**Background**

Road-repair and pipe-laying crews refill narrow trenches where a roller or plate can't work. They need a petrol tamping rammer that one person steers from behind and that strikes hard enough to compact soil in layers. It travels by lorry between sites and lives outdoors in rain, mud and dust.

**Goals**

- 550 to 750 blows a minute at full engine speed.
- On firm soil, a jump of at least 40 mm and a blow of at least 10 kN. The foot must bear that blow.
- It steps forward by itself while working.
- The foot stands still with the engine idling, at up to 1,900 rpm.
- It compacts a strip 250 to 320 mm wide.
- The handle is isolated from the machine's shaking. Hand-arm vibration is to be measured to EN 500-4.
- The worn striking face can be exchanged on site with hand tools, without opening any oil-filled part.

**Constraints**

- 1,500 machines a year.
- At most 90 kg dry, 550 mm wide, 750 mm long and 1,200 mm high.
- Hand grip 800 to 1,000 mm above the ground. It must bear a downward push of 300 N.
- At least 2.5 litres of fuel.
- One crane hook lifts the machine. One person can tip it and run it onto a lorry bed, where it lies without losing fuel or oil.
- The engine is chosen already: four-stroke, 4.8 kW at 3,600 rpm, 14.5 kg, of the horizontal-shaft type, which may run tilted by up to 20 degrees.
  - Shaft 20 mm, with a 5 mm key.
  - Flange with a 42 mm pilot and four M8 threads on a 92 mm circle.
  - Feet 106 mm below the shaft, with four 9 mm holes, 162 mm apart across and 80 mm apart along the shaft.

---

**What the blow and the engine ask for**

The engine gives 4,800 W / 377 rad/s = 12.7 N m. For about 650 blows a minute, one blow per crank turn, the speed must fall about 5.5 times. The ground returns at least 10 kN to the foot, and that shock must not reach the crank's bearings or the user's hands. The other load cases are the machine's own weight on a hook (820 N) and 300 N on the rear bar.

**Keeping the ground's shock off the crank**

| Choice | Taken | Alternative | Why the alternative loses |
|---|---|---|---|
| Foot drive | crank working through springs | crank fixed to the foot | 10 kN would reach the 6204 big-end bearing, whose static rating is about 6.6 kN |
| Reduction | one gear pair | V-belt | a 63 mm pulley needs a 344 mm wheel; the large gear is 145 mm across |
| Each spring set | two nested springs | one spring of 11 mm wire, same rate and outside | about 12 coils close solid after 53 mm, only 3 mm past the 50 mm stop |
| Shoe filling | 36 mm plywood | 36 mm aluminium | 3.5 litres weigh 9.5 kg instead of 2.5 kg |

**The spring leg**

A piston end on a rod that the crank moves up and down sits between two spring sets in a cylinder fixed to the foot. Each set has an outer spring (10 mm wire, 76 mm outside, 9 active coils) and an inner one (6.5 mm, 51 mm, 14 coils). Together they give 39 + 15 = 54 N/mm. Fitted at 185 mm from 245 mm free, they keep 60 mm of preload, or 3.2 kN. The two are wound in opposite hands so that their coils can't ride into each other.

At 50 mm of travel a rubber buffer meets the cylinder's head. The springs then pass 2 × 54 × 50 = 5.4 kN to the crank. They close solid only at about 75 mm.

The cylinder, 89.9 mm outside, slides in a 90 mm cast-iron guide with 167 mm of running length. A polyurethane bellows closes the gap between guide and foot, keeps the oil in and stops the shoe from twisting. The leg leans forward 15 degrees, so each jump has a forward part.

**Gear, crank and clutch**

Teeth of 13 and 71 give 5.46 to 1, so 3,600 rpm becomes 659 blows a minute. At module 2 the shafts are 84 mm apart. The 13-tooth pinion has a profile shift of 0.3, which avoids undercut. Tooth force at engine torque is 12.7 / 0.013 = 980 N on 20 mm of face. The crank's throw is 20 mm, for a 40 mm stroke.

Two sprung shoes stand 0.7 mm clear of a 98 mm drum. Each weighs about 355 g with lining and pins, centred 25.1 mm out. At 2,235 rpm (234 rad/s) its pull is 0.355 × 0.0251 × 234² = 488 N, which equals the springs. At 3,600 rpm each shoe presses with about 780 N. With a friction of 0.3 the pair carries 2 × 0.3 × 780 × 0.049 = 23 N m, 1.8 times the engine's torque.

**Holding, hoisting and lying down**

The handle is a loop of 28 × 2 mm tube on two rubber blocks 96 mm across. Screw heads in rubber-lined holes stop it at 8 degrees each way. With 300 N on the rear bar, each side tube bends under 150 N × 473 mm = 71 N m, or 72 MPa.

The hoop is of the handle's 28 × 2 mm tube. As a simple beam across 400 mm it sees 820 × 400 / 4 = 82 N m, or 83 MPa. S235 breaks at 360 MPa, and a lifting point should stay under a quarter of that, 90 MPa. A 24 × 2 mm tube would see 117 MPa. A roller on the front bar takes the machine onto the lorry.

The tank's valve opens outward only at 0.1 bar. Petrol standing 180 mm deep in a tipped tank presses with about 0.013 bar. But a shut tank that warms by 10 °C passes 0.1 bar, and drives out any petrol that covers the valve, as it would in the cap. So the valve sits on the tank's upper rear edge, which is in air both upright and lying on the roller. Lying, the 0.3 litres of air in a full tank stand about 300,000 / (240 × 72) = 17 mm deep under the rear wall, and the valve's inner end is within 12 mm of that wall.

**Pieces and processes at 1,500 a year**

Patterns and plastic moulds pay at this number. Large die-casting and stamping tools hardly do.

| Pieces | Material | Process and what it asks |
|---|---|---|
| Crankcase, cover, foot plate, sleeve, connecting plate | aluminium A356 | sand cast, machined; draft, even walls, stock on faces |
| Guide cylinder | cast iron | sand cast over a core, turned |
| Spring cylinder, flange, head | steel S355 | turned and welded; running face ground last |
| Crank gear, pinion, piston pin | 16MnCr5 | gear forged, others from bar; case hardened, ground |
| Piston rod | 42CrMo4 | turned and milled from heat-treated bar |
| Piston end, drum, clutch hub | C45 | turned; keyways broached through |
| Connecting rod | aluminium 6061-T6 | forged; both eyes bored in one holding |
| Clutch shoes | sintered steel | pressed; straight walls along the press stroke |
| Leg springs | CrSi spring steel | coiled |
| Sole | wear steel, 450 HB | cut, toe bent; 7.94 mm holds the 5.5 mm deep countersinks |
| Shoe board | plywood | routed |
| Handle, brackets, engine plate | steel S235 | tube bent and coped, sheet cut and bent, handle jig welded |
| Bellows | TPU | injection moulded; 2.8 mm folds strip off the core |
| Tank, cap, roller | HDPE | injection moulded; tank halves welded at the seam |

Engine, bearings, seals, circlips, fuel cock, throttle control, vent valve, label and fasteners are bought.

**Order of assembly**

1. Fit bearings, crank gear, pinion and seal to the crankcase. The drum's key follows the seal, because it stands higher than the seal's journal.
2. Press the connecting rod onto the crankpin with an anvil under the gear's shaft. Only then close that bore with the bearing cover, and fit the drum.
3. Build the leg. A press drives the foot plate home against 3.2 kN while its screws go in.
4. Push the guide down into the bellows, pin the rod, raise the guide and screw it to the crankcase. Close the front cover.
5. Bolt on the shoe, then the engine with its clutch, the rubber blocks, handle, roller, tank and controls. Stick the label on the handle.

**Check against the brief**

| Target | Verdict |
|---|---|
| 550 to 750 blows a minute | met by the gearing: 659 strokes; to be tested on very hard ground, where a blow may be missed now and then |
| Jump 40 mm | to be tested; estimated 30 to 54 mm, below target on soft soil |
| Blow 10 kN, borne by the foot | to be tested; estimated 8 to 27 kN, weakest on soft soil |
| Steps forward | to be tested; leg leans 15 degrees |
| Foot still up to 1,900 rpm | met: clutch takes up at about 2,235 |
| Strip 250 to 320 mm | met: 285 |
| Handle vibration | to be tested to EN 500-4 |
| Striking face exchanged on site | four bolts free the shoe and seven more the sole; the leg stays closed. Not shown for a worn face: the bolts' sockets, 4.5 mm deep, wear with it, so a wear limit must be set |
| 1,500 a year | not shown: the processes above suit it, but cycle times and costs must be worked out |
| 90 kg; 550 × 750 × 1,200 mm | met: 80 kg; about 480 × 660 × 1,070 |
| Grip 800 to 1,000 mm high | met: about 845 to 887 over the crank's turn |
| 300 N on the grip | to be tested; side tubes at 72 MPa |
| Fuel 2.5 litres | to be tested; the tank's room is about 2.8, but air trapped round the filler neck leaves about 2.5; if less, the tank must be deeper |
| Hoisting, tipping, rolling | to be tested; the hoop sees 83 MPa against 90 |
| No fuel or oil lost lying down | to be tested; the tank's valve then lies in air, but the engine's maker must say whether its breather and float bowl leak |
| Engine's interfaces | shaft, flange and feet met as drawn; tilt met on level ground, 15 degrees of 20, but missed where it falls forward by over 5: a limit on slopes must be agreed |
| Rain, mud and dust | to be tested; seals close the leg and gears, but the plywood's coating isn't in the model yet |

**Weak spots still open**

- On hard ground the outer springs' stress range is estimated to reach 450 MPa, their fatigue limit. Rare blows onto the buffer take them past 900 MPa and may load the big-end bearing past its static rating of about 6.6 kN. Before release the springs need shot peening or a smaller range, and the big end a larger bearing or a softer buffer.
- The leg has no breather, which keeps dirt out and oil in. Its air is estimated to reach 0.36 bar at each blow and 0.6 bar when the buffer is hit, so bellows and seals must hold that; the bellows' strength is still to be calculated.
- The forward lean costs standing stability. Left alone, the machine is estimated to tip forward on a slope of about 14 degrees. It could fall on someone. A label on the handle's left side tube forbids leaving it standing on a slope, and the manual must too, but the hazard remains until a longer toe or a prop is designed.

design.py (build123d, millimetres) builds the pieces and their assembly, and ends with product, the parts list, where each made piece names the folder of its shop programs. Its other words: bodies: what moves as one, the first standing still; joins: how the copies of a body hold; joints: a tree, each at 0 in the pose drawn; after: joints that move first; holds_by: the pair that keeps a setting, or hand, or load; stops: copies that meet at the end of a range; loops: pins that close a linkage; couples: gears, screws, belts and cables; springs: their two ends; cables: drawn only; order: each copy with the way it comes from, and how far; show: about six seconds of the product at work; comes_out: pulls right out; flexes: a piece that bends as the hinge; yearly: how many are made in a year; spec: the ratings, loads, sizes and flows of such a product; aside: pushed off its place meanwhile. Part 1 of 3:

FILE: design.py
"""Petrol tamping rammer, 80 kg class: engine, centrifugal clutch, 13:71 gear, crank and spring leg."""
from functools import cache
from math import acos, asin, atan, cos, degrees, hypot, pi, radians, sin, sqrt, tan

from build123d import *


# Shoe
SHOE_W, SHOE_FRONT, SHOE_REAR = 285, -190, 170
SOLE_T, TOE_R, TOE_TOP = 7.94, 25, 55
BOARD_T, SHOE_HOLE, SHOE_SINK = 36, 13, 24
SHOE_TOP, TOE_Y = SOLE_T + BOARD_T, SHOE_FRONT + SOLE_T + TOE_R
SOLE_BOLTS = [(0, -142), *((x, y) for x in (-112, 112) for y in (-142, 3, 148))]

# Leg: heights run along its axis from the shoe's top, with the crank at the bottom of its stroke and the springs centred.
# At rest the weight squeezes the springs 4 mm and may turn the crank on to the top
LEAN, LEG_Y = 15, 15
FOOT_H, FOOT_PITCH, FOOT_T, LUG_H, LUG_R, LUG_SEAT, WEDGE_D = 42, 136, 9, 14, 18, 26, 160
FOOT_Y = LEG_Y - FOOT_H * sin(radians(LEAN))
FOOT_BOLTS = [(x * FOOT_PITCH / 2, y * FOOT_PITCH / 2) for x in (-1, 1) for y in (-1, 1)]
SPIGOT_H, FOOT_HUB, BASE_PCD, BASE_GRIP, BASE_BORE, FOOT_GROOVE = 4, 4, 118, 12, 18, 94
TUBE_D, TUBE_BORE, TUBE_SEAT, HEAD_SEAT, HEAD_LIP = 90, 80, 6, 82, 6
LAND_D, LAND_L, OIL_HOLE_H = 91.5, 42, 52  # the sleeve's O-ring passes the tube freely and is squeezed only on this land
TUBE_FIT, FLANGE_D, FLANGE_T = TUBE_D - 0.1, 150, 14
HEAD_T, HEAD_HUB, HUB_D, BUSH_D, BUSH_L, VENT_PCD, VENT_D = 18, 14, 36, 28, 30, 54, 8
# At 54 N/mm a set the shoe strikes once a turn and the springs swing about 22 mm each way; on hard ground the buffer ends their travel
SPRING_L, SPRING_FREE, SPRING_TRAVEL, BUFFER_BORE = 185, 245, 50, 24
OUTER_SPRING, INNER_SPRING = (76, 10, 9), (51, 6.5, 14)  # outside, wire, active coils
PISTON_T, PISTON_BELOW, PISTON_ABOVE = 20, 6, 8
STEM_D, STEM_END_D, STEM_END_L, STEM_THREAD = 25, 18, 57, 28
FORK_D, FORK_FLATS, FORK_SLOT, FORK_FLOOR, FORK_BELOW, FORK_ABOVE, PIN_D = 48, 40, 20, 24, 32, 18, 16
SLEEVE_L, SLEEVE_TOP_D, SLEEVE_FLOOR, CUFF_D, CUFF_L, CUFF_T = 220, 166, 34, 160, 36, 3.5
PORTS, PORT_FACE, PORT_SEAT = [(42, 12, 1.5), (69, 16, 1.5)], 74.5, 28  # drain, and gauge at 0.8 litre with the shoe flat: height, thread, pitch
BELLOWS_L, BELLOWS_WALL, FOLDS, FOLD_ROOT = 245, 2.8, (110, 116, 117, 116), 78  # corner radii of the folds' zigzag; a wall thin enough to strip off its core
BAND_W, BAND_T, BAND_GAP, BAND_SQUEEZE, TRUNNION_X = 25, 1.5, 16, 0.6, 24
BAND_IN = CUFF_D / 2 + CUFF_T - BAND_SQUEEZE
TRUNNION_Y = BAND_IN + 9
GUIDE_L, GUIDE_D, GUIDE_FIT, GUIDE_RELIEF, SKIRT_BORE, SHOULDER_D, GUIDE_VENT = 355, 108, 170, 96, 146, 178, 188
MOUNT_W, MOUNT_D, MOUNT_T, MOUNT_GROOVE = 150, 140, 12, 108
MOUNT_BOLTS = [(x, y) for x in (-60, 60) for y in (-55, 55)]
CRANK_H, THROW, ROD_L = 730, 20, 150
SEAT_H = FOOT_H + SPIGOT_H
PISTON_H = SEAT_H + SPRING_L
HEAD_H = PISTON_H + PISTON_T + SPRING_L
STEM_H = PISTON_H + PISTON_T + PISTON_ABOVE - STEM_END_L
PIN_H = CRANK_H - THROW - ROD_L
BUFFER_H = HEAD_H + HEAD_T + SPRING_TRAVEL
BUFFER_L = PIN_H - FORK_BELOW - BUFFER_H
TUBE_H = FOOT_H + TUBE_SEAT
TUBE_L = HEAD_H + HEAD_T + HEAD_LIP - TUBE_H
SLEEVE_H = FOOT_H + FLANGE_T
BELLOWS_H = SLEEVE_H + SLEEVE_L - CUFF_L

# Drive: Y is up from the crank's axis, Z rearward from the leg's axis
MODULE, PINION_TEETH, GEAR_TEETH, SHIFT, BACKLASH = 2, 13, 71, 0.3, 0.1
PINION_Y = -MODULE * (PINION_TEETH + GEAR_TEETH) / 2
GEAR_Z, GEAR_W, LIP_Z, BEARING_Z, SECOND_Z, BIG_END_W, SMALL_END_W = 13, 20, 35, 38, 70, 22, 18
B6204, B6207, B6306 = (20, 47, 14, 28.6), (35, 72, 17, 46), (30, 72, 19, 44)  # bore, outside, width, inner ring; 6207 and 6306 share one bore
JOURNAL_OVER, SEAT_UNDER = 0.01, 0.02  # interference of the bearings (clearance C3): shafts k5, housings N7; the case is warmed to 120 C to take them
CASE_SHAPE = [(66, -114, 25), (94, -92, 30), (100, -10, 250), (87, 99, 62)]  # half outline: x, y, corner radius
CASE_FRONT, CASE_PART, CASE_WALL_Z, CASE_REAR, CASE_WALL, RIM_W, RIM_T, DRAFT = -72, -18, 46, 109, 7, 23.5, 26, 1.5
CASE_BASE = BELLOWS_H + GUIDE_L - CRANK_H
COVER_T, COVER_GROOVE, COVER_POCKET, COVER_STOCK = 12, 19, 6, 2
COVER_BOLTS = [(0, -103), *((s * x, y) for x, y in ((82, -84), (88, -10), (78, 56), (36, 87)) for s in (-1, 1))]
PAD_X, PAD_Y, ABSORBER_D, ABSORBER_PITCH = 104, -8, 96, 60
INNER_T, RUBBER_T, OUTER_T, ABSORBER_CORE = 6.35, 21, 12.7, 22
BLOCK_W, BLOCK_H, REGISTER_D, REGISTER_H = 154, 102, 120, 3
BELL_BOLTS = [(x, y) for x in (-64, 64) for y in (-38, 38)]
BELL_BORE, BELL_EARS, BELL_FLOOR, BELL_FOOT, BELL_FOOT_PITCH = 108, 10, 8, 26, 50
PINION_CLIP_Z, GEAR_CLIP_Z, PINION_END, GEAR_END, KEY_Z, KEY_L = 84.2, 100.2, 117, 94, 96, 18
KEY_W, KEY_SEAT, KEY_WAY, DRUM_SHAFT, ENGINE_SHAFT, HUB_PLAY = 5, 3, 2.3, 17, 20, 0.04  # DIN 6885 key 5 x 5, which small engines also have on 20 mm shafts
DRUM_Z, DRUM_L, DRUM_BORE, DRUM_D, DRUM_WEB, DRUM_SEAT = 94, 69, 98, 104, 30, 24
CLUTCH_Z, CLUTCH_W, CLUTCH_L, BAR_D, BAR_W, COLLAR_D, RETAINER_D, RETAINER_T = 136, 28, 36, 58, 30, 64, 78, 3.04
WEIGHT_R, WEIGHT_W, LINING_T, LINING_ARC, HOOK, POCKET_W, POCKET_DEEP = 45.5, CLUTCH_W - 0.4, 2.8, 110, (21, 27), 15, 16
CLUTCH_SPRING, CLUTCH_FREE, HOOK_PIN = (14, 2.5, 9), 42, (5, 26)
ENGINE_Z, ENGINE_PCD, ENGINE_PILOT, ENGINE_BASE, ENGINE_FOOT_T, CYLINDER_TILT = 182, 92, 42, 106, 18, 20
ENGINE_FEET = [(x, y) for x in (-81, 81) for y in (30, 110)]
PLATE_T, PLATE_R, PLATE_W, PLATE_FRONT, PLATE_REAR, PLATE_LIP, PLATE_CORNER = 4.76, 6, 200, -90, 126, 44, 16

# Handle: from the middle of the front bar, y rearward in the loop's plane
HANDLE_AT, HANDLE_TILT, HANDLE_X, HANDLE_L, HANDLE_D, TUBE_WALL = (0, -318, 828), 5.5, 200, 620, 28, 2
HOOP_Y, HOOP_D, HOOP_KNEE, HOOP_PITCH, HOOP_LEAN = 255, 28, 160, 14, 6.5
# The absorbers' screws stand on posts, their heads in rubber-lined holes of the outer plates: these stop the handle, SWING degrees each way
SWING, STOP_POST, STOP_HOLE = 8, (10.5, 16, 20), 28
STOP_ROOM = STOP_POST[1] + 2 * ABSORBER_PITCH * sin(radians(SWING / 2))
GUARD_D, GUARD_DROP, GUARD_OUT, POST_L = 20, 38, 255, (140, 185)
BRACKET_R, BRACKET_ANGLE, BRACKET_KNEE, BRACKET_TOP = 52, 40, 22, 28
PRONG_L, PRONG_W, PRONG_GAP = 20, 10, GUARD_D + 0.4
TANK_Y, TANK_Z, TANK_W, TANK_D, TANK_TOP, TANK_LOW, TANK_WALL, TANK_LIP = 510, 78, 246, 172, 54, 24, 3, 3
EAR_X, EAR_W, EAR_T, FILLER, FILLER_H, OUTLET = 158, 40, 4, (46, 4), 6, (94, -56)
EAR_SLEEVE, EAR_PAD = (6.4, 10, 6), (10, 18, 2.5)  # the bolts bear on steel sleeves, and rubber pads press the ears
CAP_D, CAP_H, CAP_THREAD, CAP_PITCH, CAP_PLUG, CAP_GASKET, GASKET_BORE, VALVE_D = 54, 20, 36, 3, 18, 2, 35, 8
VALVE_AT, VALVE_SEAT = (0, 73), 20  # on the tank's upper rear edge, in air both upright and lying on the roller
ROLLER_L, ROLLER_D, ROLLER_END, ROLLER_WAIST, ROLLER_BORE, ROLLER_SCREW = 192, 60, 50, 36, 28.6, (70, 21.5)
STOP_X, STOP_D, STOP_T = 88, 40, 3.04
THROTTLE_Y, THROTTLE_PIVOT = 550, (6, 0, 30)
LABEL_Y, LABEL_L = 345, 100

LEG = Pos(0, LEG_Y, SHOE_TOP) * Rot(LEAN, 0, 0)
DRIVE = LEG * Location(Plane((0, 0, CRANK_H), x_dir=(-1, 0, 0), z_dir=(0, 1, 0)))
PINION = DRIVE * Pos(0, PINION_Y)
ENGINE = LEG * Pos(0, ENGINE_Z, CRANK_H + PINION_Y)
HANDLE = Pos(HANDLE_AT) * Rot(HANDLE_TILT, 0, 0)
TANK = HANDLE * Pos(0, TANK_Y, TANK_Z)
FOOT_FACE = Pos(0, 0, FOOT_H * cos(radians(LEAN))) * Rot(LEAN, 0, 0)
PIVOT = (HANDLE.inverse() * DRIVE * Pos(0, PAD_Y, CASE_PART)).position  # the absorbers' axis
BRACKET_X = PAD_X + INNER_T + RUBBER_T + OUTER_T
UP = (Align.CENTER, Align.CENTER, Align.MIN)
DOWN = (Align.CENTER, Align.CENTER, Align.MAX)
FLIP = Rot(180, 0, 0)
CUT = Mode.SUBTRACT
TAP_DRILL = {6: 5, 8: 6.8, 10: 8.5}


def circle_of(pcd, count, start=0):
    return [(pcd / 2 * cos(a), pcd / 2 * sin(a)) for a in (radians(start + 360 * k / count) for k in range(count))]


CYLINDER_SCREWS, SLEEVE_SCREWS = circle_of(BASE_PCD, 4, 22.5), circle_of(BASE_PCD, 4, 67.5)
PAD_SCREWS = [(PAD_Y + y, CASE_PART + z) for y, z in circle_of(ABSORBER_PITCH, 2, LEAN - HANDLE_TILT)]


def outline(points):
    """A face from corners (x, y) or (x, y, radius)."""
    with BuildSketch(mode=Mode.PRIVATE) as sketch:
        Polygon(*[p[:2] for p in points], align=None)
        for x, y, radius in (p for p in points if len(p) == 3):
            fillet(sketch.vertices().sort_by_distance((x, y, 0))[0], radius)
    face = sketch.face()
    return face if face.normal_at().Z > 0 else -face


def turned(profile, mode=Mode.ADD):
    """Revolves corners (diameter, z) or (diameter, z, radius) about Z."""
    revolve(Plane.XZ * outline([(d / 2, *rest) for d, *rest in profile]), Axis.Z, mode=mode)


def drafted(face, z0, z1, angle=DRAFT, mode=Mode.ADD):
    """Extrudes a face from z0, narrowing toward z1."""
    face = face if z1 > z0 else -face
    extrude(face.moved(Location((0, 0, z0))), abs(z1 - z0), taper=angle, mode=mode)


def holes(places, d, depth, at=Location()):
    """Holes that go down from the plane at."""
    with Locations(*[at * Pos(p) for p in places]):
        Cylinder(d / 2, depth, align=DOWN, mode=CUT)


def tapped(places, d, depth, at=Location()):
    holes(places, d, depth, at)
    holes(places, TAP_DRILL[d], depth + 3, at)


def ring_groove(d, at):
    """The face groove for an O-ring of 3 mm cord."""
    with Locations(at):
        add(ring(d - 4, d + 4, 2.3).moved(Location((0, 0, -2.3))), mode=CUT)


@cache
def ring(bore, outside, height):
    with BuildPart() as part:
        turned([(bore, 0), (outside, 0), (outside, height), (bore, height)])
    return part.part


def disc(d):
    return Face(Wire.make_circle(d / 2))


def rounded(w, h, r):
    return outline([(x * w / 2, y * h / 2, r) for x, y in ((1, -1), (1, 1), (-1, 1), (-1, -1))])


def strip(corners, t, r):
    """The section of a bent sheet, from its middle line and inside radius."""
    with BuildSketch(mode=Mode.PRIVATE) as sketch:
        with BuildLine():
            FilletPolyline(*corners, radius=r + t / 2)
        trace(line_width=t)
    return sketch.sketch


# ---------------------------------------------------------------- shoe and leg

SHOE_HOLES = [*SOLE_BOLTS, *((x, y + FOOT_Y) for x, y in FOOT_BOLTS)]


def make_sole():
    with BuildPart() as part:
        y = SHOE_FRONT + SOLE_T / 2
        extrude(Plane.YZ * strip([(SHOE_REAR, SOLE_T / 2), (y, SOLE_T / 2), (y, TOE_TOP)], SOLE_T, TOE_R), SHOE_W / 2, both=True)
        with Locations(*[Pos(p) * FLIP for p in SHOE_HOLES]):
            CounterSinkHole(SHOE_HOLE / 2, SHOE_SINK / 2, SOLE_T, 90)
    return part.part


def make_shoe_board():
    with BuildPart() as part:
        y = SHOE_FRONT + SOLE_T + 0.5
        extrude(Plane.YZ * outline([(SHOE_REAR, 0), (SHOE_REAR, BOARD_T), (y, BOARD_T), (y, 0, TOE_R)]), SHOE_W / 2, both=True)
        holes(SHOE_HOLES, SHOE_HOLE, BOARD_T, Pos(0, 0, BOARD_T))
    return part.part


def foot_casting(stock=0):
    """Plate, lugs and wedge, up to the springs' seat."""
    with BuildPart() as part:
        drafted(disc(WEDGE_D), 0, 75, 2)
        split(bisect_by=Plane(FOOT_FACE).offset(SPIGOT_H + stock), keep=Keep.BOTTOM)
        drafted(rounded(FOOT_PITCH + 2 * LUG_R, FOOT_PITCH + 2 * LUG_R, LUG_R), 0, FOOT_T, 2)
        for angle in (45, -45):  # the lugs
            drafted(Rot(0, 0, angle) * rounded(FOOT_PITCH * sqrt(2) + 2 * LUG_R - 2, 2 * LUG_R - 2, LUG_R - 2), 0, LUG_H + 1.5, 2)
        drafted(disc(72), 0, 22, 8, CUT)  # lightening pocket
    return part.part


def make_foot_plate():
    with BuildPart() as part:
        add(foot_casting())
        add(FOOT_FACE * ring(TUBE_BORE - 0.1, 180, 10), mode=CUT)
        extrude(FOOT_FACE * Pos(0, 0, SPIGOT_H) * disc(HUB_D), FOOT_HUB)  # centres the inner spring
        ring_groove(FOOT_GROOVE, FOOT_FACE)
        holes(CYLINDER_SCREWS + SLEEVE_SCREWS, 11, BASE_GRIP, FOOT_FACE)
        holes(CYLINDER_SCREWS + SLEEVE_SCREWS, BASE_BORE, 60, FOOT_FACE * Pos(0, 0, -BASE_GRIP))
        holes(FOOT_BOLTS, LUG_SEAT, 3, Pos(0, 0, LUG_H + 3))
        holes(FOOT_BOLTS, SHOE_HOLE, LUG_H, Pos(0, 0, LUG_H))
    return part.part


FLANGE_BORE = [(LAND_D + 0.1, FLANGE_T), (LAND_D + 0.1, TUBE_SEAT), (TUBE_BORE, TUBE_SEAT), (TUBE_BORE, 0)]


def make_cylinder_flange():
    with BuildPart() as part:
        turned([*FLANGE_BORE, (FLANGE_D, 0), (FLANGE_D, FLANGE_T - 1), (FLANGE_D - 2, FLANGE_T)])
        holes(CYLINDER_SCREWS, 10, FLANGE_T, Pos(0, 0, FLANGE_T))
        holes(SLEEVE_SCREWS, 11, FLANGE_T, Pos(0, 0, FLANGE_T))
    return part.part


TUBE_INSIDE = [(HEAD_SEAT, TUBE_L), (HEAD_SEAT, HEAD_H - TUBE_H), (TUBE_BORE, HEAD_H - TUBE_H)]


def tube_outside(stock=0):
    """Lead-in, running face and the ramp up to the seal's land."""
    return [(TUBE_FIT - 2.5, TUBE_L), (TUBE_FIT + stock, TUBE_L - 4 - 1.6 * stock), (TUBE_FIT + stock, LAND_L + 4 - 2.5 * stock), (LAND_D, LAND_L)]


def make_cylinder_tube():
    with BuildPart() as part:
        turned([*tube_outside(), (LAND_D, 0), (TUBE_BORE, 0), *TUBE_INSIDE[::-1]])
        holes([(0, 0)], VENT_D, 10, Pos(0, TUBE_D / 2, OIL_HOLE_H) * Rot(-90, 0, 0))  # faces the drain plug: tipped back on its handle, the leg runs empty
    return part.part


HEAD_PROFILE = [(HUB_D - 2, -HEAD_HUB), (HUB_D, 1 - HEAD_HUB), (HUB_D, 0), (HEAD_SEAT - 0.1, 0), (HEAD_SEAT - 0.1, HEAD_T)]


def make_cylinder_head():
    with BuildPart() as part:
        turned([(BUSH_D, -HEAD_HUB), *HEAD_PROFILE, (BUSH_D, HEAD_T)])
        holes(circle_of(VENT_PCD, 4), VENT_D, HEAD_T, Pos(0, 0, HEAD_T))
    return part.part


def piston_side(z, way, hub):
    return [(HUB_D - 2, z + way * hub), (HUB_D, z + way * (hub - 1)), (HUB_D, z), (TUBE_BORE - 2.4, z), (TUBE_BORE - 0.4, z - way)]


PISTON_BORE = STEM_END_D + 0.05  # passes over the thread


def make_piston_end():
    with BuildPart() as part:
        turned([(PISTON_BORE, -PISTON_BELOW), *piston_side(0, -1, PISTON_BELOW), *piston_side(PISTON_T, 1, PISTON_ABOVE)[::-1], (PISTON_BORE, PISTON_T + PISTON_ABOVE)])
        holes(circle_of(VENT_PCD, 4), VENT_D, PISTON_T, Pos(0, 0, PISTON_T))
    return part.part


STEM_PIN = PIN_H - STEM_H
STEM_PROFILE = [(STEM_END_D - 3, 0), (STEM_END_D, 1.5), (STEM_END_D, STEM_END_L),
                (STEM_D - 1, STEM_END_L), (STEM_D - 0.06, STEM_END_L + 1), (STEM_D - 0.06, STEM_PIN - FORK_BELOW - 2), (STEM_D + 2, STEM_PIN - FORK_BELOW),
                (FORK_D, STEM_PIN - FORK_BELOW), (FORK_D, STEM_PIN + FORK_ABOVE)]


def make_piston_rod():
    with BuildPart() as part:
        turned([(0, 0), *STEM_PROFILE, (0, STEM_PIN + FORK_ABOVE)])
        extrude(Plane.YZ * Pos(0, STEM_PIN + FORK_ABOVE) * rounded(FORK_SLOT, 2 * (FORK_ABOVE + FORK_FLOOR), 8), FORK_D, both=True, mode=CUT)
        with Locations(*[(0, s * (FORK_FLATS / 2 + 5), STEM_PIN - FORK_BELOW) for s in (-1, 1)]):
            Box(FORK_D, 10, FORK_BELOW + FORK_ABOVE, align=UP, mode=CUT)
        holes([(0, 0)], PIN_D, FORK_FLATS, Pos(0, -FORK_FLATS / 2, STEM_PIN) * Rot(90, 0, 0))
    return part.part


def make_leg_buffer():
    return ring(BUFFER_BORE, FORK_D, BUFFER_L)


PIN_FIT, PIN_L, PIN_HEAD, PIN_GROOVE = PIN_D - 0.04, FORK_FLATS + 5, (22, 3), (15.2, FORK_FLATS + 0.2, 1.1)  # groove for a DIN 471 ring 16


def make_piston_pin():
    with BuildPart() as part:
        turned([(0, -PIN_HEAD[1]), (PIN_HEAD[0], -PIN_HEAD[1]), (PIN_HEAD[0], 0), (PIN_FIT, 0), (PIN_FIT, PIN_L - 1), (PIN_FIT - 2, PIN_L), (0, PIN_L)])
        add(Pos(0, 0, PIN_GROOVE[1]) * ring(PIN_GROOVE[0], 20, PIN_GROOVE[2]), mode=CUT)
    return part.part


SLEEVE_BORE, SLEEVE_GROOVE = LAND_D + 0.2, (96.3, 16, 4)  # groove for an O-ring 91 x 3


def sleeve_room():
    """The inside of the sleeve, with the rib that carries both ports."""
    with BuildPart() as part:
        drafted(disc(CUFF_D - 11), SLEEVE_L, SLEEVE_FLOOR, 2)
        fillet(part.edges().sort_by(Axis.Z)[0], 5)
        drafted(Pos(0, 78) * rounded(38, 38, 6), SLEEVE_FLOOR, PORTS[1][0] + 20, 2, CUT)
    return part.part


def make_sleeve():
    with BuildPart() as part:
        turned([(SLEEVE_BORE + 10, 0), (FLANGE_D, 0), (SLEEVE_TOP_D, SLEEVE_L), (SLEEVE_BORE, SLEEVE_L), (SLEEVE_BORE, 5)])
        add(sleeve_room(), mode=CUT)
        add(Pos(0, 0, SLEEVE_L - CUFF_L) * ring(CUFF_D, 180, CUFF_L), mode=CUT)
        add(Pos(0, 0, SLEEVE_GROOVE[1]) * ring(80, SLEEVE_GROOVE[0], SLEEVE_GROOVE[2]), mode=CUT)
        tapped([(x, -y) for x, y in SLEEVE_SCREWS], 10, 23, FLIP)
        for z, d, pitch in PORTS:
            with Locations((0, PORT_FACE + 5, z)):  # a flat for the sealing ring
                Box(FLANGE_D, 10, PORT_SEAT, mode=CUT)
            holes([(0, 0)], d, 20, Pos(0, PORT_FACE, z) * Rot(-90, 0, 0))
    return part.part

def bellows_section():
    r, pitch = CUFF_D / 2, (BELLOWS_L - 2 * CUFF_L) / len(FOLDS)
    line = [(r + CUFF_T / 2, CUFF_L - 10), (r + CUFF_T / 2, CUFF_L + 3, 5)]
    for k, crest in enumerate(FOLDS):
        line += [(crest, CUFF_L + (k + 0.5) * pitch, 10), (FOLD_ROOT, CUFF_L + (k + 1) * pitch, 5)]
    line[-1:] = [(r + CUFF_T / 2, BELLOWS_L - CUFF_L - 3, 5), (r + CUFF_T / 2, BELLOWS_L - CUFF_L + 10)]
    middle = outline([*line, (0, line[-1][1]), (0, line[0][1])]).edges().filter_by(lambda e: e.bounding_box().min.X > 1)
    lip, rise = (CUFF_L - BAND_W) / 2 - 1, 1.5
    cuff = [(r, 0), (r + CUFF_T + rise, 0), (r + CUFF_T + rise, lip - 1), (r + CUFF_T, lip), (r + CUFF_T, CUFF_L - lip),
            (r + CUFF_T + rise, CUFF_L - lip + 1), (r + CUFF_T + rise, CUFF_L - 3), (r + CUFF_T, CUFF_L - 1), (r, CUFF_L - 1)]
    with BuildSketch() as sketch:
        add(Face(Wire(middle).offset_2d(BELLOWS_WALL / 2)))
        add([outline(cuff), outline([(x, BELLOWS_L - y) for x, y in cuff])])
    return sketch.face()


def make_bellows():
    with BuildPart() as part:
        revolve(Plane.XZ * bellows_section(), Axis.Z)
    return part.part


SKIRT_Z, NECK_Z = BELLOWS_L - CUFF_L - 2, GUIDE_L - MOUNT_T
GUIDE_SHOULDER = [(SHOULDER_D, BELLOWS_L + 17, 12), (GUIDE_D, BELLOWS_L + 23, 5)]
GUIDE_POCKET = [(GUIDE_D, BELLOWS_L + 10, 4), (SKIRT_BORE, BELLOWS_L + 7, 4)]


def mount_outline():
    x, y, lean = MOUNT_W / 2, MOUNT_D / 2, MOUNT_D / 2 * tan(radians(DRAFT))
    return outline([(x + lean, 0), (x, y, 12), (-x, y, 12), (-x - lean, 0), (-x, -y, 12), (x, -y, 12)])


def make_guide_cylinder():
    with BuildPart() as part:
        extrude(Pos(0, 0, NECK_Z) * mount_outline(), MOUNT_T)
        turned([(0, 0), (GUIDE_D, 0), *GUIDE_POCKET, (SKIRT_BORE, SKIRT_Z), (CUFF_D, SKIRT_Z), (CUFF_D, BELLOWS_L), (SHOULDER_D, BELLOWS_L), *GUIDE_SHOULDER, (GUIDE_D, NECK_Z), (0, NECK_Z)])
        turned([(0, 0), (TUBE_D + 3, 0), (TUBE_D, 3), (TUBE_D, GUIDE_FIT), (GUIDE_RELIEF, GUIDE_FIT + 6), (GUIDE_RELIEF, GUIDE_L), (0, GUIDE_L)], CUT)
        holes(MOUNT_BOLTS, 11, MOUNT_T, Pos(0, 0, GUIDE_L))
        holes([(0, 0)], 16, GUIDE_D, Pos(0, GUIDE_D / 2, GUIDE_VENT) * Rot(-90, 0, 0))  # air and oil pass here
    return part.part


# ---------------------------------------------------------------- crank drive

def teeth(count, shift):
    """Involute teeth of 20 degrees, one of them on +X."""
    angle, pitch = radians(20), MODULE * count / 2
    base, tip, root = pitch * cos(angle), pitch + MODULE * (1 + shift), pitch - MODULE * (1.25 - shift)
    inv = lambda a: tan(a) - a
    half = lambda r: (MODULE * (pi / 2 + 2 * shift * tan(angle)) - BACKLASH) / (2 * pitch) + inv(angle) - inv(acos(min(base / r, 1)))
    at = lambda r, a: Vector(r * cos(a), r * sin(a))
    radii, step, edges = [root + (tip - root) * k / 6 for k in range(7)], 2 * pi / count, []
    for a in (k * step for k in range(count)):
        up, down = ([at(r, a + s * half(r)) for r in radii] for s in (-1, 1))
        edges += [Edge.make_spline(up), Edge.make_three_point_arc(up[-1], at(tip, a), down[-1]), Edge.make_spline(down[::-1]),
                  Edge.make_three_point_arc(down[0], at(root, a + step / 2), at(root, a + step - half(root)))]
    return Face(Wire(edges))


GEAR_D, PINION_D = MODULE * (GEAR_TEETH + 2 - 2 * SHIFT), MODULE * (PINION_TEETH + 2 + 2 * SHIFT)
GEAR_CLIP = (28.6, SECOND_Z + B6306[2], 1.6)  # groove for a DIN 471 ring 30


def gear_shaft(stock=JOURNAL_OVER):
    small, large = B6306[0] + stock, B6207[0] + stock
    return [(small - 2, GEAR_END), (small, GEAR_END - 1), (small, SECOND_Z - 1), (large - 2, SECOND_Z - 1), (large, SECOND_Z - 2), (large, BEARING_Z),
            (44, BEARING_Z), (44, GEAR_Z + GEAR_W)]


def crankpin(stock=JOURNAL_OVER):
    d, z = B6204[0] + stock, B6204[2] / 2
    return [(d - 2, 0.5 - z), (d, 1.5 - z), (d, z), (28, z), (28, GEAR_Z)]


def make_crank_gear():
    with BuildPart() as part:
        turned([(0, crankpin()[0][1]), *crankpin(), (0, GEAR_Z)])
        tapped([(0, 0)], 8, 16, Pos(0, 0, crankpin()[0][1]) * FLIP)
    pin = part.part
    with BuildPart() as part:
        extrude(Pos(0, 0, GEAR_Z) * teeth(GEAR_TEETH, -SHIFT), GEAR_W)
        turned([(0, GEAR_END), *gear_shaft(), (0, GEAR_Z + GEAR_W)])
        add(Pos(0, 0, GEAR_CLIP[1]) * ring(GEAR_CLIP[0], 40, GEAR_CLIP[2]), mode=CUT)
        add(Pos(THROW, 0) * pin)
    return part.part


PINION_CLIP = (19, SECOND_Z + B6204[2], 1.3)  # groove for a DIN 471 ring 20


def pinion_profile(stock=0):
    """The oil seal runs on the journal itself, so the drum's key lies on the dry side."""
    seat, d = DRUM_SHAFT + stock, B6204[0] + JOURNAL_OVER + stock
    return [(seat - 2, PINION_END), (seat, PINION_END - 1), (seat, DRUM_Z), (B6204[0] - 1, DRUM_Z), (d, DRUM_Z - 1.5 - 1.5 * stock), (d, BEARING_Z),
            (28, BEARING_Z), (PINION_D, BEARING_Z - 3), (PINION_D, GEAR_Z)]


def key_place(shaft, z):
    """The floor of a key's seat, on the +X side of the shaft."""
    return Location(Plane((shaft / 2 - KEY_SEAT, 0, z + KEY_L / 2), x_dir=(0, 0, 1), z_dir=(1, 0, 0)))


def key_seat(shaft, z):
    extrude(key_place(shaft, z) * rounded(KEY_L, KEY_W, 2.49), KEY_W, mode=CUT)


def keyway(shaft, length):
    Box(shaft / 2 + KEY_WAY, KEY_W, length, align=(Align.MIN, Align.CENTER, Align.MIN), mode=CUT)


def make_pinion():
    with BuildPart() as part:
        turned([(0, PINION_END), *pinion_profile(), (0, GEAR_Z)])
        extrude(Pos(0, 0, GEAR_Z) * teeth(PINION_TEETH, SHIFT), PINION_END, mode=Mode.INTERSECT)
        add(Pos(0, 0, PINION_CLIP[1]) * ring(PINION_CLIP[0], 30, PINION_CLIP[2]), mode=CUT)
        key_seat(DRUM_SHAFT, KEY_Z)
        tapped([(0, 0)], 6, 15, Pos(0, 0, PINION_END))
    return part.part


ROD_GROOVE = (49.5, -B6204[2] / 2 - 1.85, 1.85)  # groove for a DIN 472 ring 47


def rod_forging(stock=0):
    with BuildPart() as part:
        for s in (-1, 1):
            drafted(outline([(-14, -20), (-11, -ROD_L), (11, -ROD_L), (14, -20)]), 0, s * 6.5, 5)
            drafted(disc(66), 0, s * (BIG_END_W / 2 + stock), 5)
            drafted(Pos(0, -ROD_L) * disc(34), 0, s * (SMALL_END_W / 2 + stock), 5)
    return part.part


def make_connecting_rod():
    with BuildPart() as part:
        add(rod_forging())
        holes([(0, 0)], 41, 2 * BIG_END_W, Pos(0, 0, BIG_END_W))
        holes([(0, 0)], B6204[1] - SEAT_UNDER, BIG_END_W, Pos(0, 0, B6204[2] / 2))
        add(Pos(0, 0, ROD_GROOVE[1]) * ring(40, ROD_GROOVE[0], ROD_GROOVE[2]), mode=CUT)
        holes([(0, -ROD_L)], PIN_D, SMALL_END_W, Pos(0, 0, SMALL_END_W / 2))
    return part.part


def case_outline(inset=0):
    face = outline([*CASE_SHAPE, *((-x, y, r) for x, y, r in CASE_SHAPE[::-1])])
    return Face(face.outer_wire().offset_2d(-inset)) if inset else face


def case_body(stock=0):
    """The outside of the crankcase, drafted both ways from the parting."""
    with BuildPart() as part:
        drafted(case_outline(), CASE_PART, CASE_WALL_Z)
        fillet(part.edges().group_by(Axis.Z)[-1], 16)
        drafted(case_outline(), CASE_PART, CASE_FRONT - stock)
        base = Pos(0, CASE_BASE + 15) * rounded(MOUNT_W + 3, 40, 3)
        drafted(base, CASE_PART, CASE_FRONT - stock)
        drafted(base, CASE_PART, MOUNT_D / 2)
        drafted(Pos(0, PINION_Y) * rounded(BLOCK_W + 6, BLOCK_H + 6, 16), CASE_PART, CASE_REAR + stock)
        drafted(Pos(0, -13) * rounded(94, 120, 46), CASE_WALL_Z - 20, CASE_REAR + stock)
        for s in (-1, 1):
            drafted(Pos(s * 52, PINION_Y) * rounded(36, 50, 10), CASE_REAR + stock, CASE_WALL_Z + 6, 2, CUT)
        with BuildPart() as pads:
            extrude(Plane.YZ * Pos(PAD_Y, CASE_PART) * disc(ABSORBER_D + 2), PAD_X + 2 * stock, both=True)
            if stock:
                roof = outline([(x * (PAD_X + stock + lean), CASE_PART + z) for x in (1, -1) for lean, z in ((0, -60 * x), (2, 0), (0, 60 * x))])
                extrude(Plane.XZ * roof, 100, both=True, mode=Mode.INTERSECT)
        if not stock:
            split(bisect_by=Plane.XZ.offset(-CASE_BASE), keep=Keep.BOTTOM)
    return part.part


def case_room(past=0):
    """The gear chamber and its front opening, less the bosses that stand into it."""
    with BuildPart() as part:
        extrude(Pos(0, 0, CASE_FRONT + RIM_T) * case_outline(CASE_WALL + 1), LIP_Z - CASE_FRONT - RIM_T, dir=(0, 0, 1))
        fillet(part.edges().group_by(Axis.Z)[-1], 8)
        for s in (-1, 1):
            holes(PAD_SCREWS, 24, 30, Pos(s * 75, 0) * Location(Plane((0, 0, 0), x_dir=(0, 1, 0), z_dir=(1, 0, 0))) * Pos(0, 0, 30 * (s > 0)))
        extrude(Pos(0, 0, CASE_FRONT - past) * case_outline(RIM_W), RIM_T + past + 1, dir=(0, 0, 1))
    return part.part


CASE_FLOOR = Location(Plane((0, CASE_BASE, 0), x_dir=(1, 0, 0), z_dir=(0, -1, 0)))
CASE_GROOVES = [(0, 78, GEAR_CLIP_Z, 2.65), (PINION_Y, 49.5, PINION_CLIP_Z, 1.85)]  # for DIN 472 rings 75 and 47
CASE_BORES = [(0, B6207[1] - SEAT_UNDER, 64), (PINION_Y, B6204[1] - SEAT_UNDER, 40)]
CASE_MOUTHS, LEAD_IN = [(0, 75, GEAR_CLIP_Z), (PINION_Y, 50, 97)], 2.6  # each bore opens in a cone of 30 degrees, which leads in rings and seals
SEAL_Z = PINION_CLIP_Z + CASE_GROOVES[1][3]  # the seal is driven home on the circlip
LEG_OPENING, OPENING_Y, OPENING_DEEP = (72, 70, 20), -8, 32  # passes the big end, and ends 8 short of the wall that holds the pinion's bearing


def make_crankcase():
    with BuildPart() as part:
        add(case_body())
        add(case_room(), mode=CUT)
        for y, seat, lip in CASE_BORES:
            holes([(0, y)], seat, CASE_REAR - BEARING_Z, Pos(0, 0, CASE_REAR))
            holes([(0, y)], lip, BEARING_Z - LIP_Z + 1, Pos(0, 0, BEARING_Z))
        for y, d, z in CASE_MOUTHS:
            holes([(0, y)], d, CASE_REAR - z, Pos(0, 0, CASE_REAR))
            with Locations((0, y, z)):
                Cone(d / 2 - 2 * LEAD_IN * tan(radians(30)), d / 2, 2 * LEAD_IN, align=DOWN, mode=CUT)
        for y, d, z, width in CASE_GROOVES:
            add(Pos(0, y, z) * ring(30, d, width), mode=CUT)
        holes([(0, PINION_Y)], REGISTER_D, REGISTER_H, Pos(0, 0, CASE_REAR))
        tapped(BELL_BOLTS, 10, 23, Pos(0, PINION_Y, CASE_REAR))
        tapped([(x, -y) for x, y in COVER_BOLTS], 6, 15, Pos(0, 0, CASE_FRONT) * FLIP)
        extrude(CASE_FLOOR * Pos(0, OPENING_Y) * rounded(*LEG_OPENING), -OPENING_DEEP, mode=CUT)
        ring_groove(MOUNT_GROOVE, CASE_FLOOR)
        tapped(MOUNT_BOLTS, 10, 20, CASE_FLOOR)
        for s in (-1, 1):
            tapped([(s * y, z) for y, z in PAD_SCREWS], 10, 21, Location(Plane((s * PAD_X, 0, 0), x_dir=(0, s, 0), z_dir=(s, 0, 0))))
    return part.part


COVER_INSET = (CASE_PART - CASE_FRONT) * tan(radians(DRAFT))


def cover_casting(stock=0):
    with BuildPart() as part:
        drafted(case_outline(COVER_INSET), -COVER_POCKET, -COVER_T - COVER_STOCK, 3)
        fillet(part.edges().group_by(Axis.Z)[0], 5)
        drafted(case_outline(COVER_INSET), -COVER_POCKET, stock, 2)
        with BuildPart(mode=CUT) as pocket:
            drafted(case_outline(RIM_W + 1), 3, -COVER_POCKET, 10)
            fillet(pocket.edges().group_by(Axis.Z)[0], 3)
    return part.part


def make_case_cover():
    with BuildPart() as part:
        add(cover_casting())
        split(bisect_by=Plane.XY.offset(-COVER_T))
        extrude(Face(case_outline(COVER_GROOVE - 2).outer_wire(), [case_outline(COVER_GROOVE + 2).outer_wire()]), 2.3, dir=(0, 0, -1), mode=CUT)
        holes(COVER_BOLTS, 6.6, COVER_T)
    return part.part


PLUG_L, PLUG_RECESS, PLUG_GROOVE = 11, (58, 6.5), (67.2, 3.5, 4)  # groove for an O-ring 67 x 3
PLUG_PROFILE = [(B6306[1] - 2.1, 0), (B6306[1] - 0.1, 1), (B6306[1] - 0.1, PLUG_L)]


def make_bearing_cover():
    with BuildPart() as part:
        turned([(0, PLUG_RECESS[1]), PLUG_RECESS, (PLUG_RECESS[0], 0), *PLUG_PROFILE, (0, PLUG_L)])
        add(Pos(0, 0, PLUG_GROOVE[1]) * ring(PLUG_GROOVE[0], 80, PLUG_GROOVE[2]), mode=CUT)
    return part.part


GEAR_SPACER = (B6207[0] + 0.5, 42, SECOND_Z - BEARING_Z - B6207[2])
PINION_SPACER = (B6204[0] + 0.5, 27, SECOND_Z - BEARING_Z - B6204[2])
END_WASHER, DRUM_WASHER = (8.5, 26, 3), (6.5, 25, 3)


def make_gear_spacer():
    return ring(*GEAR_SPACER)


def make_pinion_spacer():
    return ring(*PINION_SPACER)


# ---------------------------------------------------------------- clutch and engine mounting

DRUM_OUTSIDE = [(32, 0), (36, 2), (36, DRUM_WEB), (DRUM_D - 4, DRUM_WEB), (DRUM_D, DRUM_WEB + 2), (DRUM_D, DRUM_L)]
DRUM_INSIDE = [(DRUM_BORE, DRUM_L), (DRUM_BORE, DRUM_WEB + 6), (28, DRUM_WEB + 6), (28, DRUM_SEAT), (DRUM_SHAFT + HUB_PLAY, DRUM_SEAT), (DRUM_SHAFT + HUB_PLAY, 0)]


def make_clutch_drum():
    with BuildPart() as part:
        turned(DRUM_OUTSIDE + DRUM_INSIDE)
        keyway(DRUM_SHAFT, DRUM_SEAT)
    return part.part


SHAFT_BORE = ENGINE_SHAFT + HUB_PLAY
HUB_PROFILE = [(BAR_D, 0), (BAR_D, CLUTCH_W), (COLLAR_D, CLUTCH_W), (COLLAR_D, CLUTCH_W + 3), (34, CLUTCH_W + 3), (34, CLUTCH_L)]


def make_clutch_hub():
    with BuildPart() as part:
        turned([(SHAFT_BORE, 0), *HUB_PROFILE, (SHAFT_BORE, CLUTCH_L)])
        with Locations(*[(0, s * (BAR_W / 2 + 10)) for s in (-1, 1)]):
            Box(BAR_D, 20, CLUTCH_W, align=UP, mode=CUT)
        keyway(ENGINE_SHAFT, CLUTCH_L)
    return part.part


def weight_outline():
    with BuildSketch() as sketch:
        Circle(WEIGHT_R)
        split(bisect_by=Plane.YZ.offset(2))
        add(rounded(BAR_D, BAR_W + 0.2, 4.5), mode=CUT)
    return sketch.face()


HOOKS, PIN_SEAT = [(HOOK[0], s * HOOK[1]) for s in (-1, 1)], HOOK_PIN[0] - 0.03


def spring_pocket(y):
    return Pos(0, y) * rounded(2 * HOOK[0] + POCKET_W + 2, POCKET_W, POCKET_W / 2 - 0.5)


def weight_blank():
    with BuildPart() as part:
        extrude(weight_outline(), WEIGHT_W)
        extrude([spring_pocket(y) for x, y in HOOKS], POCKET_DEEP, mode=CUT)
    return part.part


def make_clutch_shoe():
    with BuildPart() as part:
        add(weight_blank())
        holes(HOOKS, PIN_SEAT, WEIGHT_W, Pos(0, 0, WEIGHT_W))
    return part.part


def make_clutch_lining():
    with BuildPart() as part:
        revolve(Rot(0, 0, -LINING_ARC / 2) * Plane.XZ.location * outline([(WEIGHT_R, 1), (WEIGHT_R + LINING_T, 1.3), (WEIGHT_R + LINING_T, WEIGHT_W - 2.3), (WEIGHT_R, WEIGHT_W - 2)]), Axis.Z, LINING_ARC)
    return part.part


def make_clutch_retainer():
    """Keeps the shoes on the hub and the springs' hooks on their pins."""
    return ring(8.5, RETAINER_D, RETAINER_T)


BELL_L = ENGINE_Z - CASE_REAR


def bell_casting(stock=0):
    """Ears, bell and foot, from the crankcase's face to the engine's."""
    with BuildPart() as part:
        drafted(rounded(BLOCK_W, BLOCK_H, 13), 0, BELL_EARS - 1.5, 2)
        for place in BELL_BOLTS:
            drafted(Pos(place) * disc(23), 0, BELL_EARS + stock, 2)
        drafted(disc(REGISTER_D + 2), 0, BELL_L + stock, 1.2)
        drafted(Pos(0, 31 - ENGINE_BASE) * rounded(BELL_FOOT_PITCH + 28, 68, 2), 0, BELL_FOOT, 2)
        if not stock:
            split(bisect_by=Plane.XZ.offset(ENGINE_BASE), keep=Keep.BOTTOM)
    return part.part


BELL_UNDER = Location(Plane((0, -ENGINE_BASE, BELL_FOOT / 2), x_dir=(1, 0, 0), z_dir=(0, -1, 0)))


def make_connecting_plate():
    with BuildPart() as part:
        add(bell_casting())
        Cylinder((REGISTER_D - 0.06) / 2, REGISTER_H - 0.5, align=DOWN)
        holes([(0, 0)], BELL_BORE, BELL_L, Pos(0, 0, BELL_L - BELL_FLOOR))
        holes([(0, 0)], ENGINE_PILOT + 0.05, BELL_FLOOR, Pos(0, 0, BELL_L))
        holes(circle_of(ENGINE_PCD, 4, 45), 9, BELL_FLOOR, Pos(0, 0, BELL_L))  # the engine's flange: four M8 on a 92 circle round a 42 pilot
        holes(BELL_BOLTS, 11, BELL_EARS, Pos(0, 0, BELL_EARS))
        tapped(circle_of(BELL_FOOT_PITCH, 2), 10, 23, BELL_UNDER)
    return part.part


PLATE_BOLTS = [(x, BELL_FOOT / 2 - BELL_L) for x, y in circle_of(BELL_FOOT_PITCH, 2)]


def make_engine_plate():
    with BuildPart() as part:
        y, x = PLATE_FRONT + PLATE_T / 2, PLATE_W / 2
        extrude(Plane.YZ * strip([(PLATE_REAR, -PLATE_T / 2), (y, -PLATE_T / 2), (y, -PLATE_LIP)], PLATE_T, PLATE_R), x, both=True)
        chamfer(part.edges().filter_by(Axis.Y).group_by(Axis.Z)[0], PLATE_CORNER)
        holes(ENGINE_FEET, 9, PLATE_T)
        holes(PLATE_BOLTS, 11, PLATE_T)
    return part.part


# ---------------------------------------------------------------- handle and tank

KEY_HOLES, BRACKET_HOLES, TIP_ROOM = circle_of(ABSORBER_PITCH, 2, 90), circle_of(ABSORBER_PITCH, 2), 3


def make_absorber_inner_plate():
    with BuildPart() as part:
        Cylinder(ABSORBER_D / 2, INNER_T, align=UP)
        holes(KEY_HOLES, 11, INNER_T, Pos(0, 0, INNER_T))
    return part.part


def make_absorber_rubber():
    with BuildPart() as part:
        add(ring(ABSORBER_CORE, ABSORBER_D, RUBBER_T))
        with Locations(*KEY_HOLES):
            Cylinder(STOP_HOLE / 2, RUBBER_T + OUTER_T, align=UP)
            Hole(STOP_ROOM / 2)
        holes(BRACKET_HOLES, 10, TIP_ROOM, Pos(0, 0, RUBBER_T))
    return part.part


def make_absorber_outer_plate():
    with BuildPart() as part:
        add(ring(ABSORBER_CORE, ABSORBER_D, OUTER_T))
        holes(KEY_HOLES, STOP_HOLE, OUTER_T, Pos(0, 0, OUTER_T))
        holes(BRACKET_HOLES, 10, OUTER_T, Pos(0, 0, OUTER_T))
    return part.part


def bent_tube(corners, d, copes=()):
    """A tube bent at two diameters, its ends coped to the handle's side tubes at x = copes."""
    with BuildPart() as part:
        with BuildLine() as path:
            FilletPolyline(*corners, radius=2 * d)
        with BuildSketch(Plane(corners[0], z_dir=Vector(corners[1]) - Vector(corners[0]))):
            Circle(d / 2)
            Circle(d / 2 - TUBE_WALL, mode=CUT)
        sweep(path=path.wire())
        for x in copes:
            holes([(x, 0)], HANDLE_D, 60, Pos(0, corners[-1][1] + 30) * Rot(-90, 0, 0))
    return part.part


HANDLE_PATH = [(-HANDLE_X, HANDLE_L / 2, 0), (-HANDLE_X, 0, 0), (HANDLE_X, 0, 0), (HANDLE_X, HANDLE_L / 2, 0)]

HOOP_PATH = [(x, -z * sin(radians(HOOP_LEAN)), z * cos(radians(HOOP_LEAN))) for x, z in
             ((-HANDLE_X, 2), (-HANDLE_X, HOOP_KNEE), (0, HOOP_KNEE + HANDLE_X * tan(radians(HOOP_PITCH))), (HANDLE_X, HOOP_KNEE), (HANDLE_X, 2))]
RIGHT_GUARD = [(BRACKET_X + PLATE_T, PIVOT.Y, PIVOT.Z - GUARD_DROP), (GUARD_OUT, PIVOT.Y, PIVOT.Z - GUARD_DROP), (HANDLE_X, TANK_Y, -POST_L[1]), (HANDLE_X, TANK_Y, -8)]
LEFT_GUARD = [(-BRACKET_X - PLATE_T / 2, PIVOT.Y + BRACKET_R - 0.3, PIVOT.Z - 4.5), (-HANDLE_X, TANK_Y, -POST_L[0]), (-HANDLE_X, TANK_Y, -8)]


def make_handle_half():
    return bent_tube(HANDLE_PATH, HANDLE_D)


def make_lifting_hoop():
    return bent_tube(HOOP_PATH, HOOP_D, (-HANDLE_X, HANDLE_X))


def make_right_guard():
    return bent_tube(RIGHT_GUARD, GUARD_D, (HANDLE_X,))


def make_left_guard():
    return bent_tube(LEFT_GUARD, GUARD_D, (-HANDLE_X,))


BRACKET_SLANT = (HANDLE_X - BRACKET_X - PLATE_T / 2) / sin(radians(BRACKET_ANGLE))  # from the bend to the side tube's axis
BRACKET_BEND = -PIVOT.Z - BRACKET_SLANT * cos(radians(BRACKET_ANGLE))


def make_right_bracket():
    """Lies in XY about the absorber's axis: X rearward, Y up, Z outward."""
    a, reach = radians(BRACKET_ANGLE), BRACKET_SLANT - HANDLE_D / 2
    with BuildPart() as part:
        line = [(0, PLATE_T / 2), (BRACKET_BEND, PLATE_T / 2), (BRACKET_BEND + reach * cos(a), PLATE_T / 2 + reach * sin(a))]
        extrude(Plane.YZ * strip(line, PLATE_T, PLATE_R), BRACKET_R, both=True)
        Cylinder(BRACKET_R, PLATE_T, 180, rotation=(0, 0, 180), align=(Align.CENTER, Align.MIN, Align.MIN))
        flange = Pos(0, BRACKET_BEND, PLATE_T / 2) * Rot(BRACKET_ANGLE, 0, 0)
        extrude(flange * outline([(BRACKET_R, BRACKET_KNEE), (BRACKET_R, reach), (BRACKET_TOP, reach)]), PLATE_T, both=True, mode=CUT)
        holes(BRACKET_HOLES, 11, PLATE_T, Pos(0, 0, PLATE_T))
    return part.part


def guard_prongs():
    """The left guard's end lies between two prongs of its bracket, and is welded along both sides of each."""
    start, knee = map(Vector, LEFT_GUARD[:2])
    seat = Pos(PIVOT.Y - start.Y, start.Z - PIVOT.Z) * Rot(0, 0, degrees(atan((start.Z - knee.Z) / (knee.Y - start.Y))))
    return [seat * Pos(0, s * (PRONG_GAP + PRONG_W) / 2) * rounded(2 * PRONG_L, PRONG_W, 2) for s in (-1, 1)]


def make_left_bracket():
    with BuildPart() as part:
        add(make_right_bracket().mirror(Plane.YZ))
        extrude(guard_prongs(), PLATE_T)
    return part.part


STAY_END = TANK_W / 2 + 14


def make_roller_stop():
    with BuildPart() as part:
        add(ring(HANDLE_D, STOP_D, STOP_T))
        split(bisect_by=Plane.XZ.offset(-2), keep=Keep.BOTTOM)
    return part.part


def make_tank_stay():
    with BuildPart() as part:
        z = TANK_Z - PLATE_T / 2
        extrude(Plane.XZ * strip([(HANDLE_X, HANDLE_D / 2), (HANDLE_X, z), (STAY_END, z)], PLATE_T, PLATE_R), EAR_W / 2, both=True)
        holes([(EAR_X, 0)], 6.6, PLATE_T, Pos(0, 0, TANK_Z))
    return part.part


def tank_form(height, inset=0):
    """One half of the tank, or with inset the room in it; a negative height lies below the seam."""
    way = 1 if height > 0 else -1
    with BuildPart() as part:
        drafted(rounded(TANK_W - 2 * inset, TANK_D - 2 * inset, 24 - inset), 0, height - way * inset, 2)
        fillet(part.edges().group_by(Axis.Z)[-(way > 0)], 14 - inset)
        if way > 0:
            drafted(Pos(FILLER) * disc(CAP_D + 12 - 2 * inset), height - inset, height - inset + FILLER_H, 20)
            drafted(Pos(VALVE_AT) * disc(VALVE_SEAT - 2 * inset), height - 20, height - inset + FILLER_H, 2)
    return part.part


def tank_half(height):
    with BuildPart() as part:
        add(tank_form(height))
        drafted(rounded(TANK_W + 2 * TANK_LIP, TANK_D + 2 * TANK_LIP, 24 + TANK_LIP), 0, TANK_LIP if height > 0 else -TANK_LIP, 2)
    return part.part


FILLER_TOP, FILLER_L, FILLER_MOUTH = TANK_TOP + FILLER_H, 18, 6  # the plain mouth takes the run-out of the cap's thread
OUTLET_D, OUTLET_L, INSERT_L, COCK_THREAD, COCK_PITCH, COCK_NUT = 22, 10, 14, 10, 1.25, 5
OUTLET_Z = -TANK_LOW - OUTLET_L
COCK_PLUG, COCK_SPIGOT = -13, -22


def tank_top_moulding():
    with BuildPart() as part:
        for y in (-14, 14):  # ribs of the ears
            drafted(Pos(0, y) * rounded(2 * EAR_X + 24, 2.8, 0.5), 0, 24, 0.7)
        web = outline([(-EAR_X - 14, 0), (EAR_X + 14, 0), (EAR_X + 14, EAR_T - 1), (TANK_W / 2 - 4, 23), (4 - TANK_W / 2, 23), (-EAR_X - 14, EAR_T - 1)])
        extrude(Plane.XZ * web, EAR_W, both=True, mode=Mode.INTERSECT)
        add(tank_half(TANK_TOP))
        drafted(rounded(2 * EAR_X + 28, EAR_W, 8), 0, EAR_T, 2)
        add(tank_form(TANK_TOP, TANK_WALL), mode=CUT)
        drafted(Pos(FILLER) * disc(CAP_THREAD + 8), FILLER_TOP - 1, FILLER_TOP - FILLER_L, 0.7)
        drafted(Pos(FILLER) * disc(CAP_THREAD - CAP_PITCH - 0.2), FILLER_TOP, FILLER_TOP - FILLER_L, 0.7, CUT)
        drafted(Pos(FILLER) * disc(CAP_THREAD + 1), FILLER_TOP, FILLER_TOP - FILLER_MOUTH, 1, CUT)
        for x in (-EAR_X, EAR_X):  # slots, since the tank grows with heat and fuel
            drafted(Pos(x, 0) * rounded(EAR_SLEEVE[1] + 4, EAR_SLEEVE[1] + 0.8, 5), EAR_T, 0, 1, CUT)
    return part.part


def make_tank_top():
    with BuildPart() as part:
        add(tank_top_moulding())
        holes([FILLER], CAP_THREAD, FILLER_L, Pos(0, 0, FILLER_TOP))
        holes([VALVE_AT], VALVE_D, 5, Pos(0, 0, FILLER_TOP))
    return part.part


def outlet_insert(bore=COCK_THREAD):
    """Brass: a face for the cock's washer, a sealing groove and a hexagon against turning."""
    with BuildPart() as part:
        turned([(0, 0), (16, 0), (16, 2), (13, 2), (13, INSERT_L), (0, INSERT_L)])
        add(hexagon(14, 5, INSERT_L - 3))
        if bore:
            Hole(bore / 2)
    return part.part


def make_tank_bottom():
    with BuildPart() as part:
        add(tank_half(-TANK_LOW))
        add(tank_form(-TANK_LOW, TANK_WALL), mode=CUT)
        drafted(Pos(OUTLET) * disc(OUTLET_D), 1 - TANK_LOW, OUTLET_Z, 0.7)
        drafted(Pos(OUTLET) * disc(OUTLET_D), 1 - TANK_LOW, OUTLET_Z + INSERT_L, 0.7)
        add(Pos(*OUTLET, OUTLET_Z) * outlet_insert(0), mode=CUT)
    return part.part


def cap_moulding(plug):
    with BuildPart() as part:
        turned([(0, CAP_H + 3), (CAP_D - 22, CAP_H + 3, 6), (CAP_D - 3, CAP_H - 3, 4), (CAP_D - 2, 0), (CAP_D - 8, 0), (CAP_D - 9, CAP_H - 5), (plug + 0.8, CAP_H - 3),
                (plug, -CAP_PLUG), (CAP_THREAD - 7.5, -CAP_PLUG), (CAP_THREAD - 8.3, CAP_H - 0.5), (0, CAP_H - 0.5)])
        with PolarLocations(CAP_D / 2 - 1.5, 12):  # grip ribs
            add(Solid.extrude_taper(rounded(4, 5, 1), (0, 0, CAP_H - 7), 1))
    return part.part


CAP_PROFILE = [(CAP_THREAD - 4, -CAP_PLUG), (CAP_THREAD, 2 - CAP_PLUG), (CAP_THREAD, -1)]
CAP_THREAD_END = -1 - 1.5 * CAP_PITCH
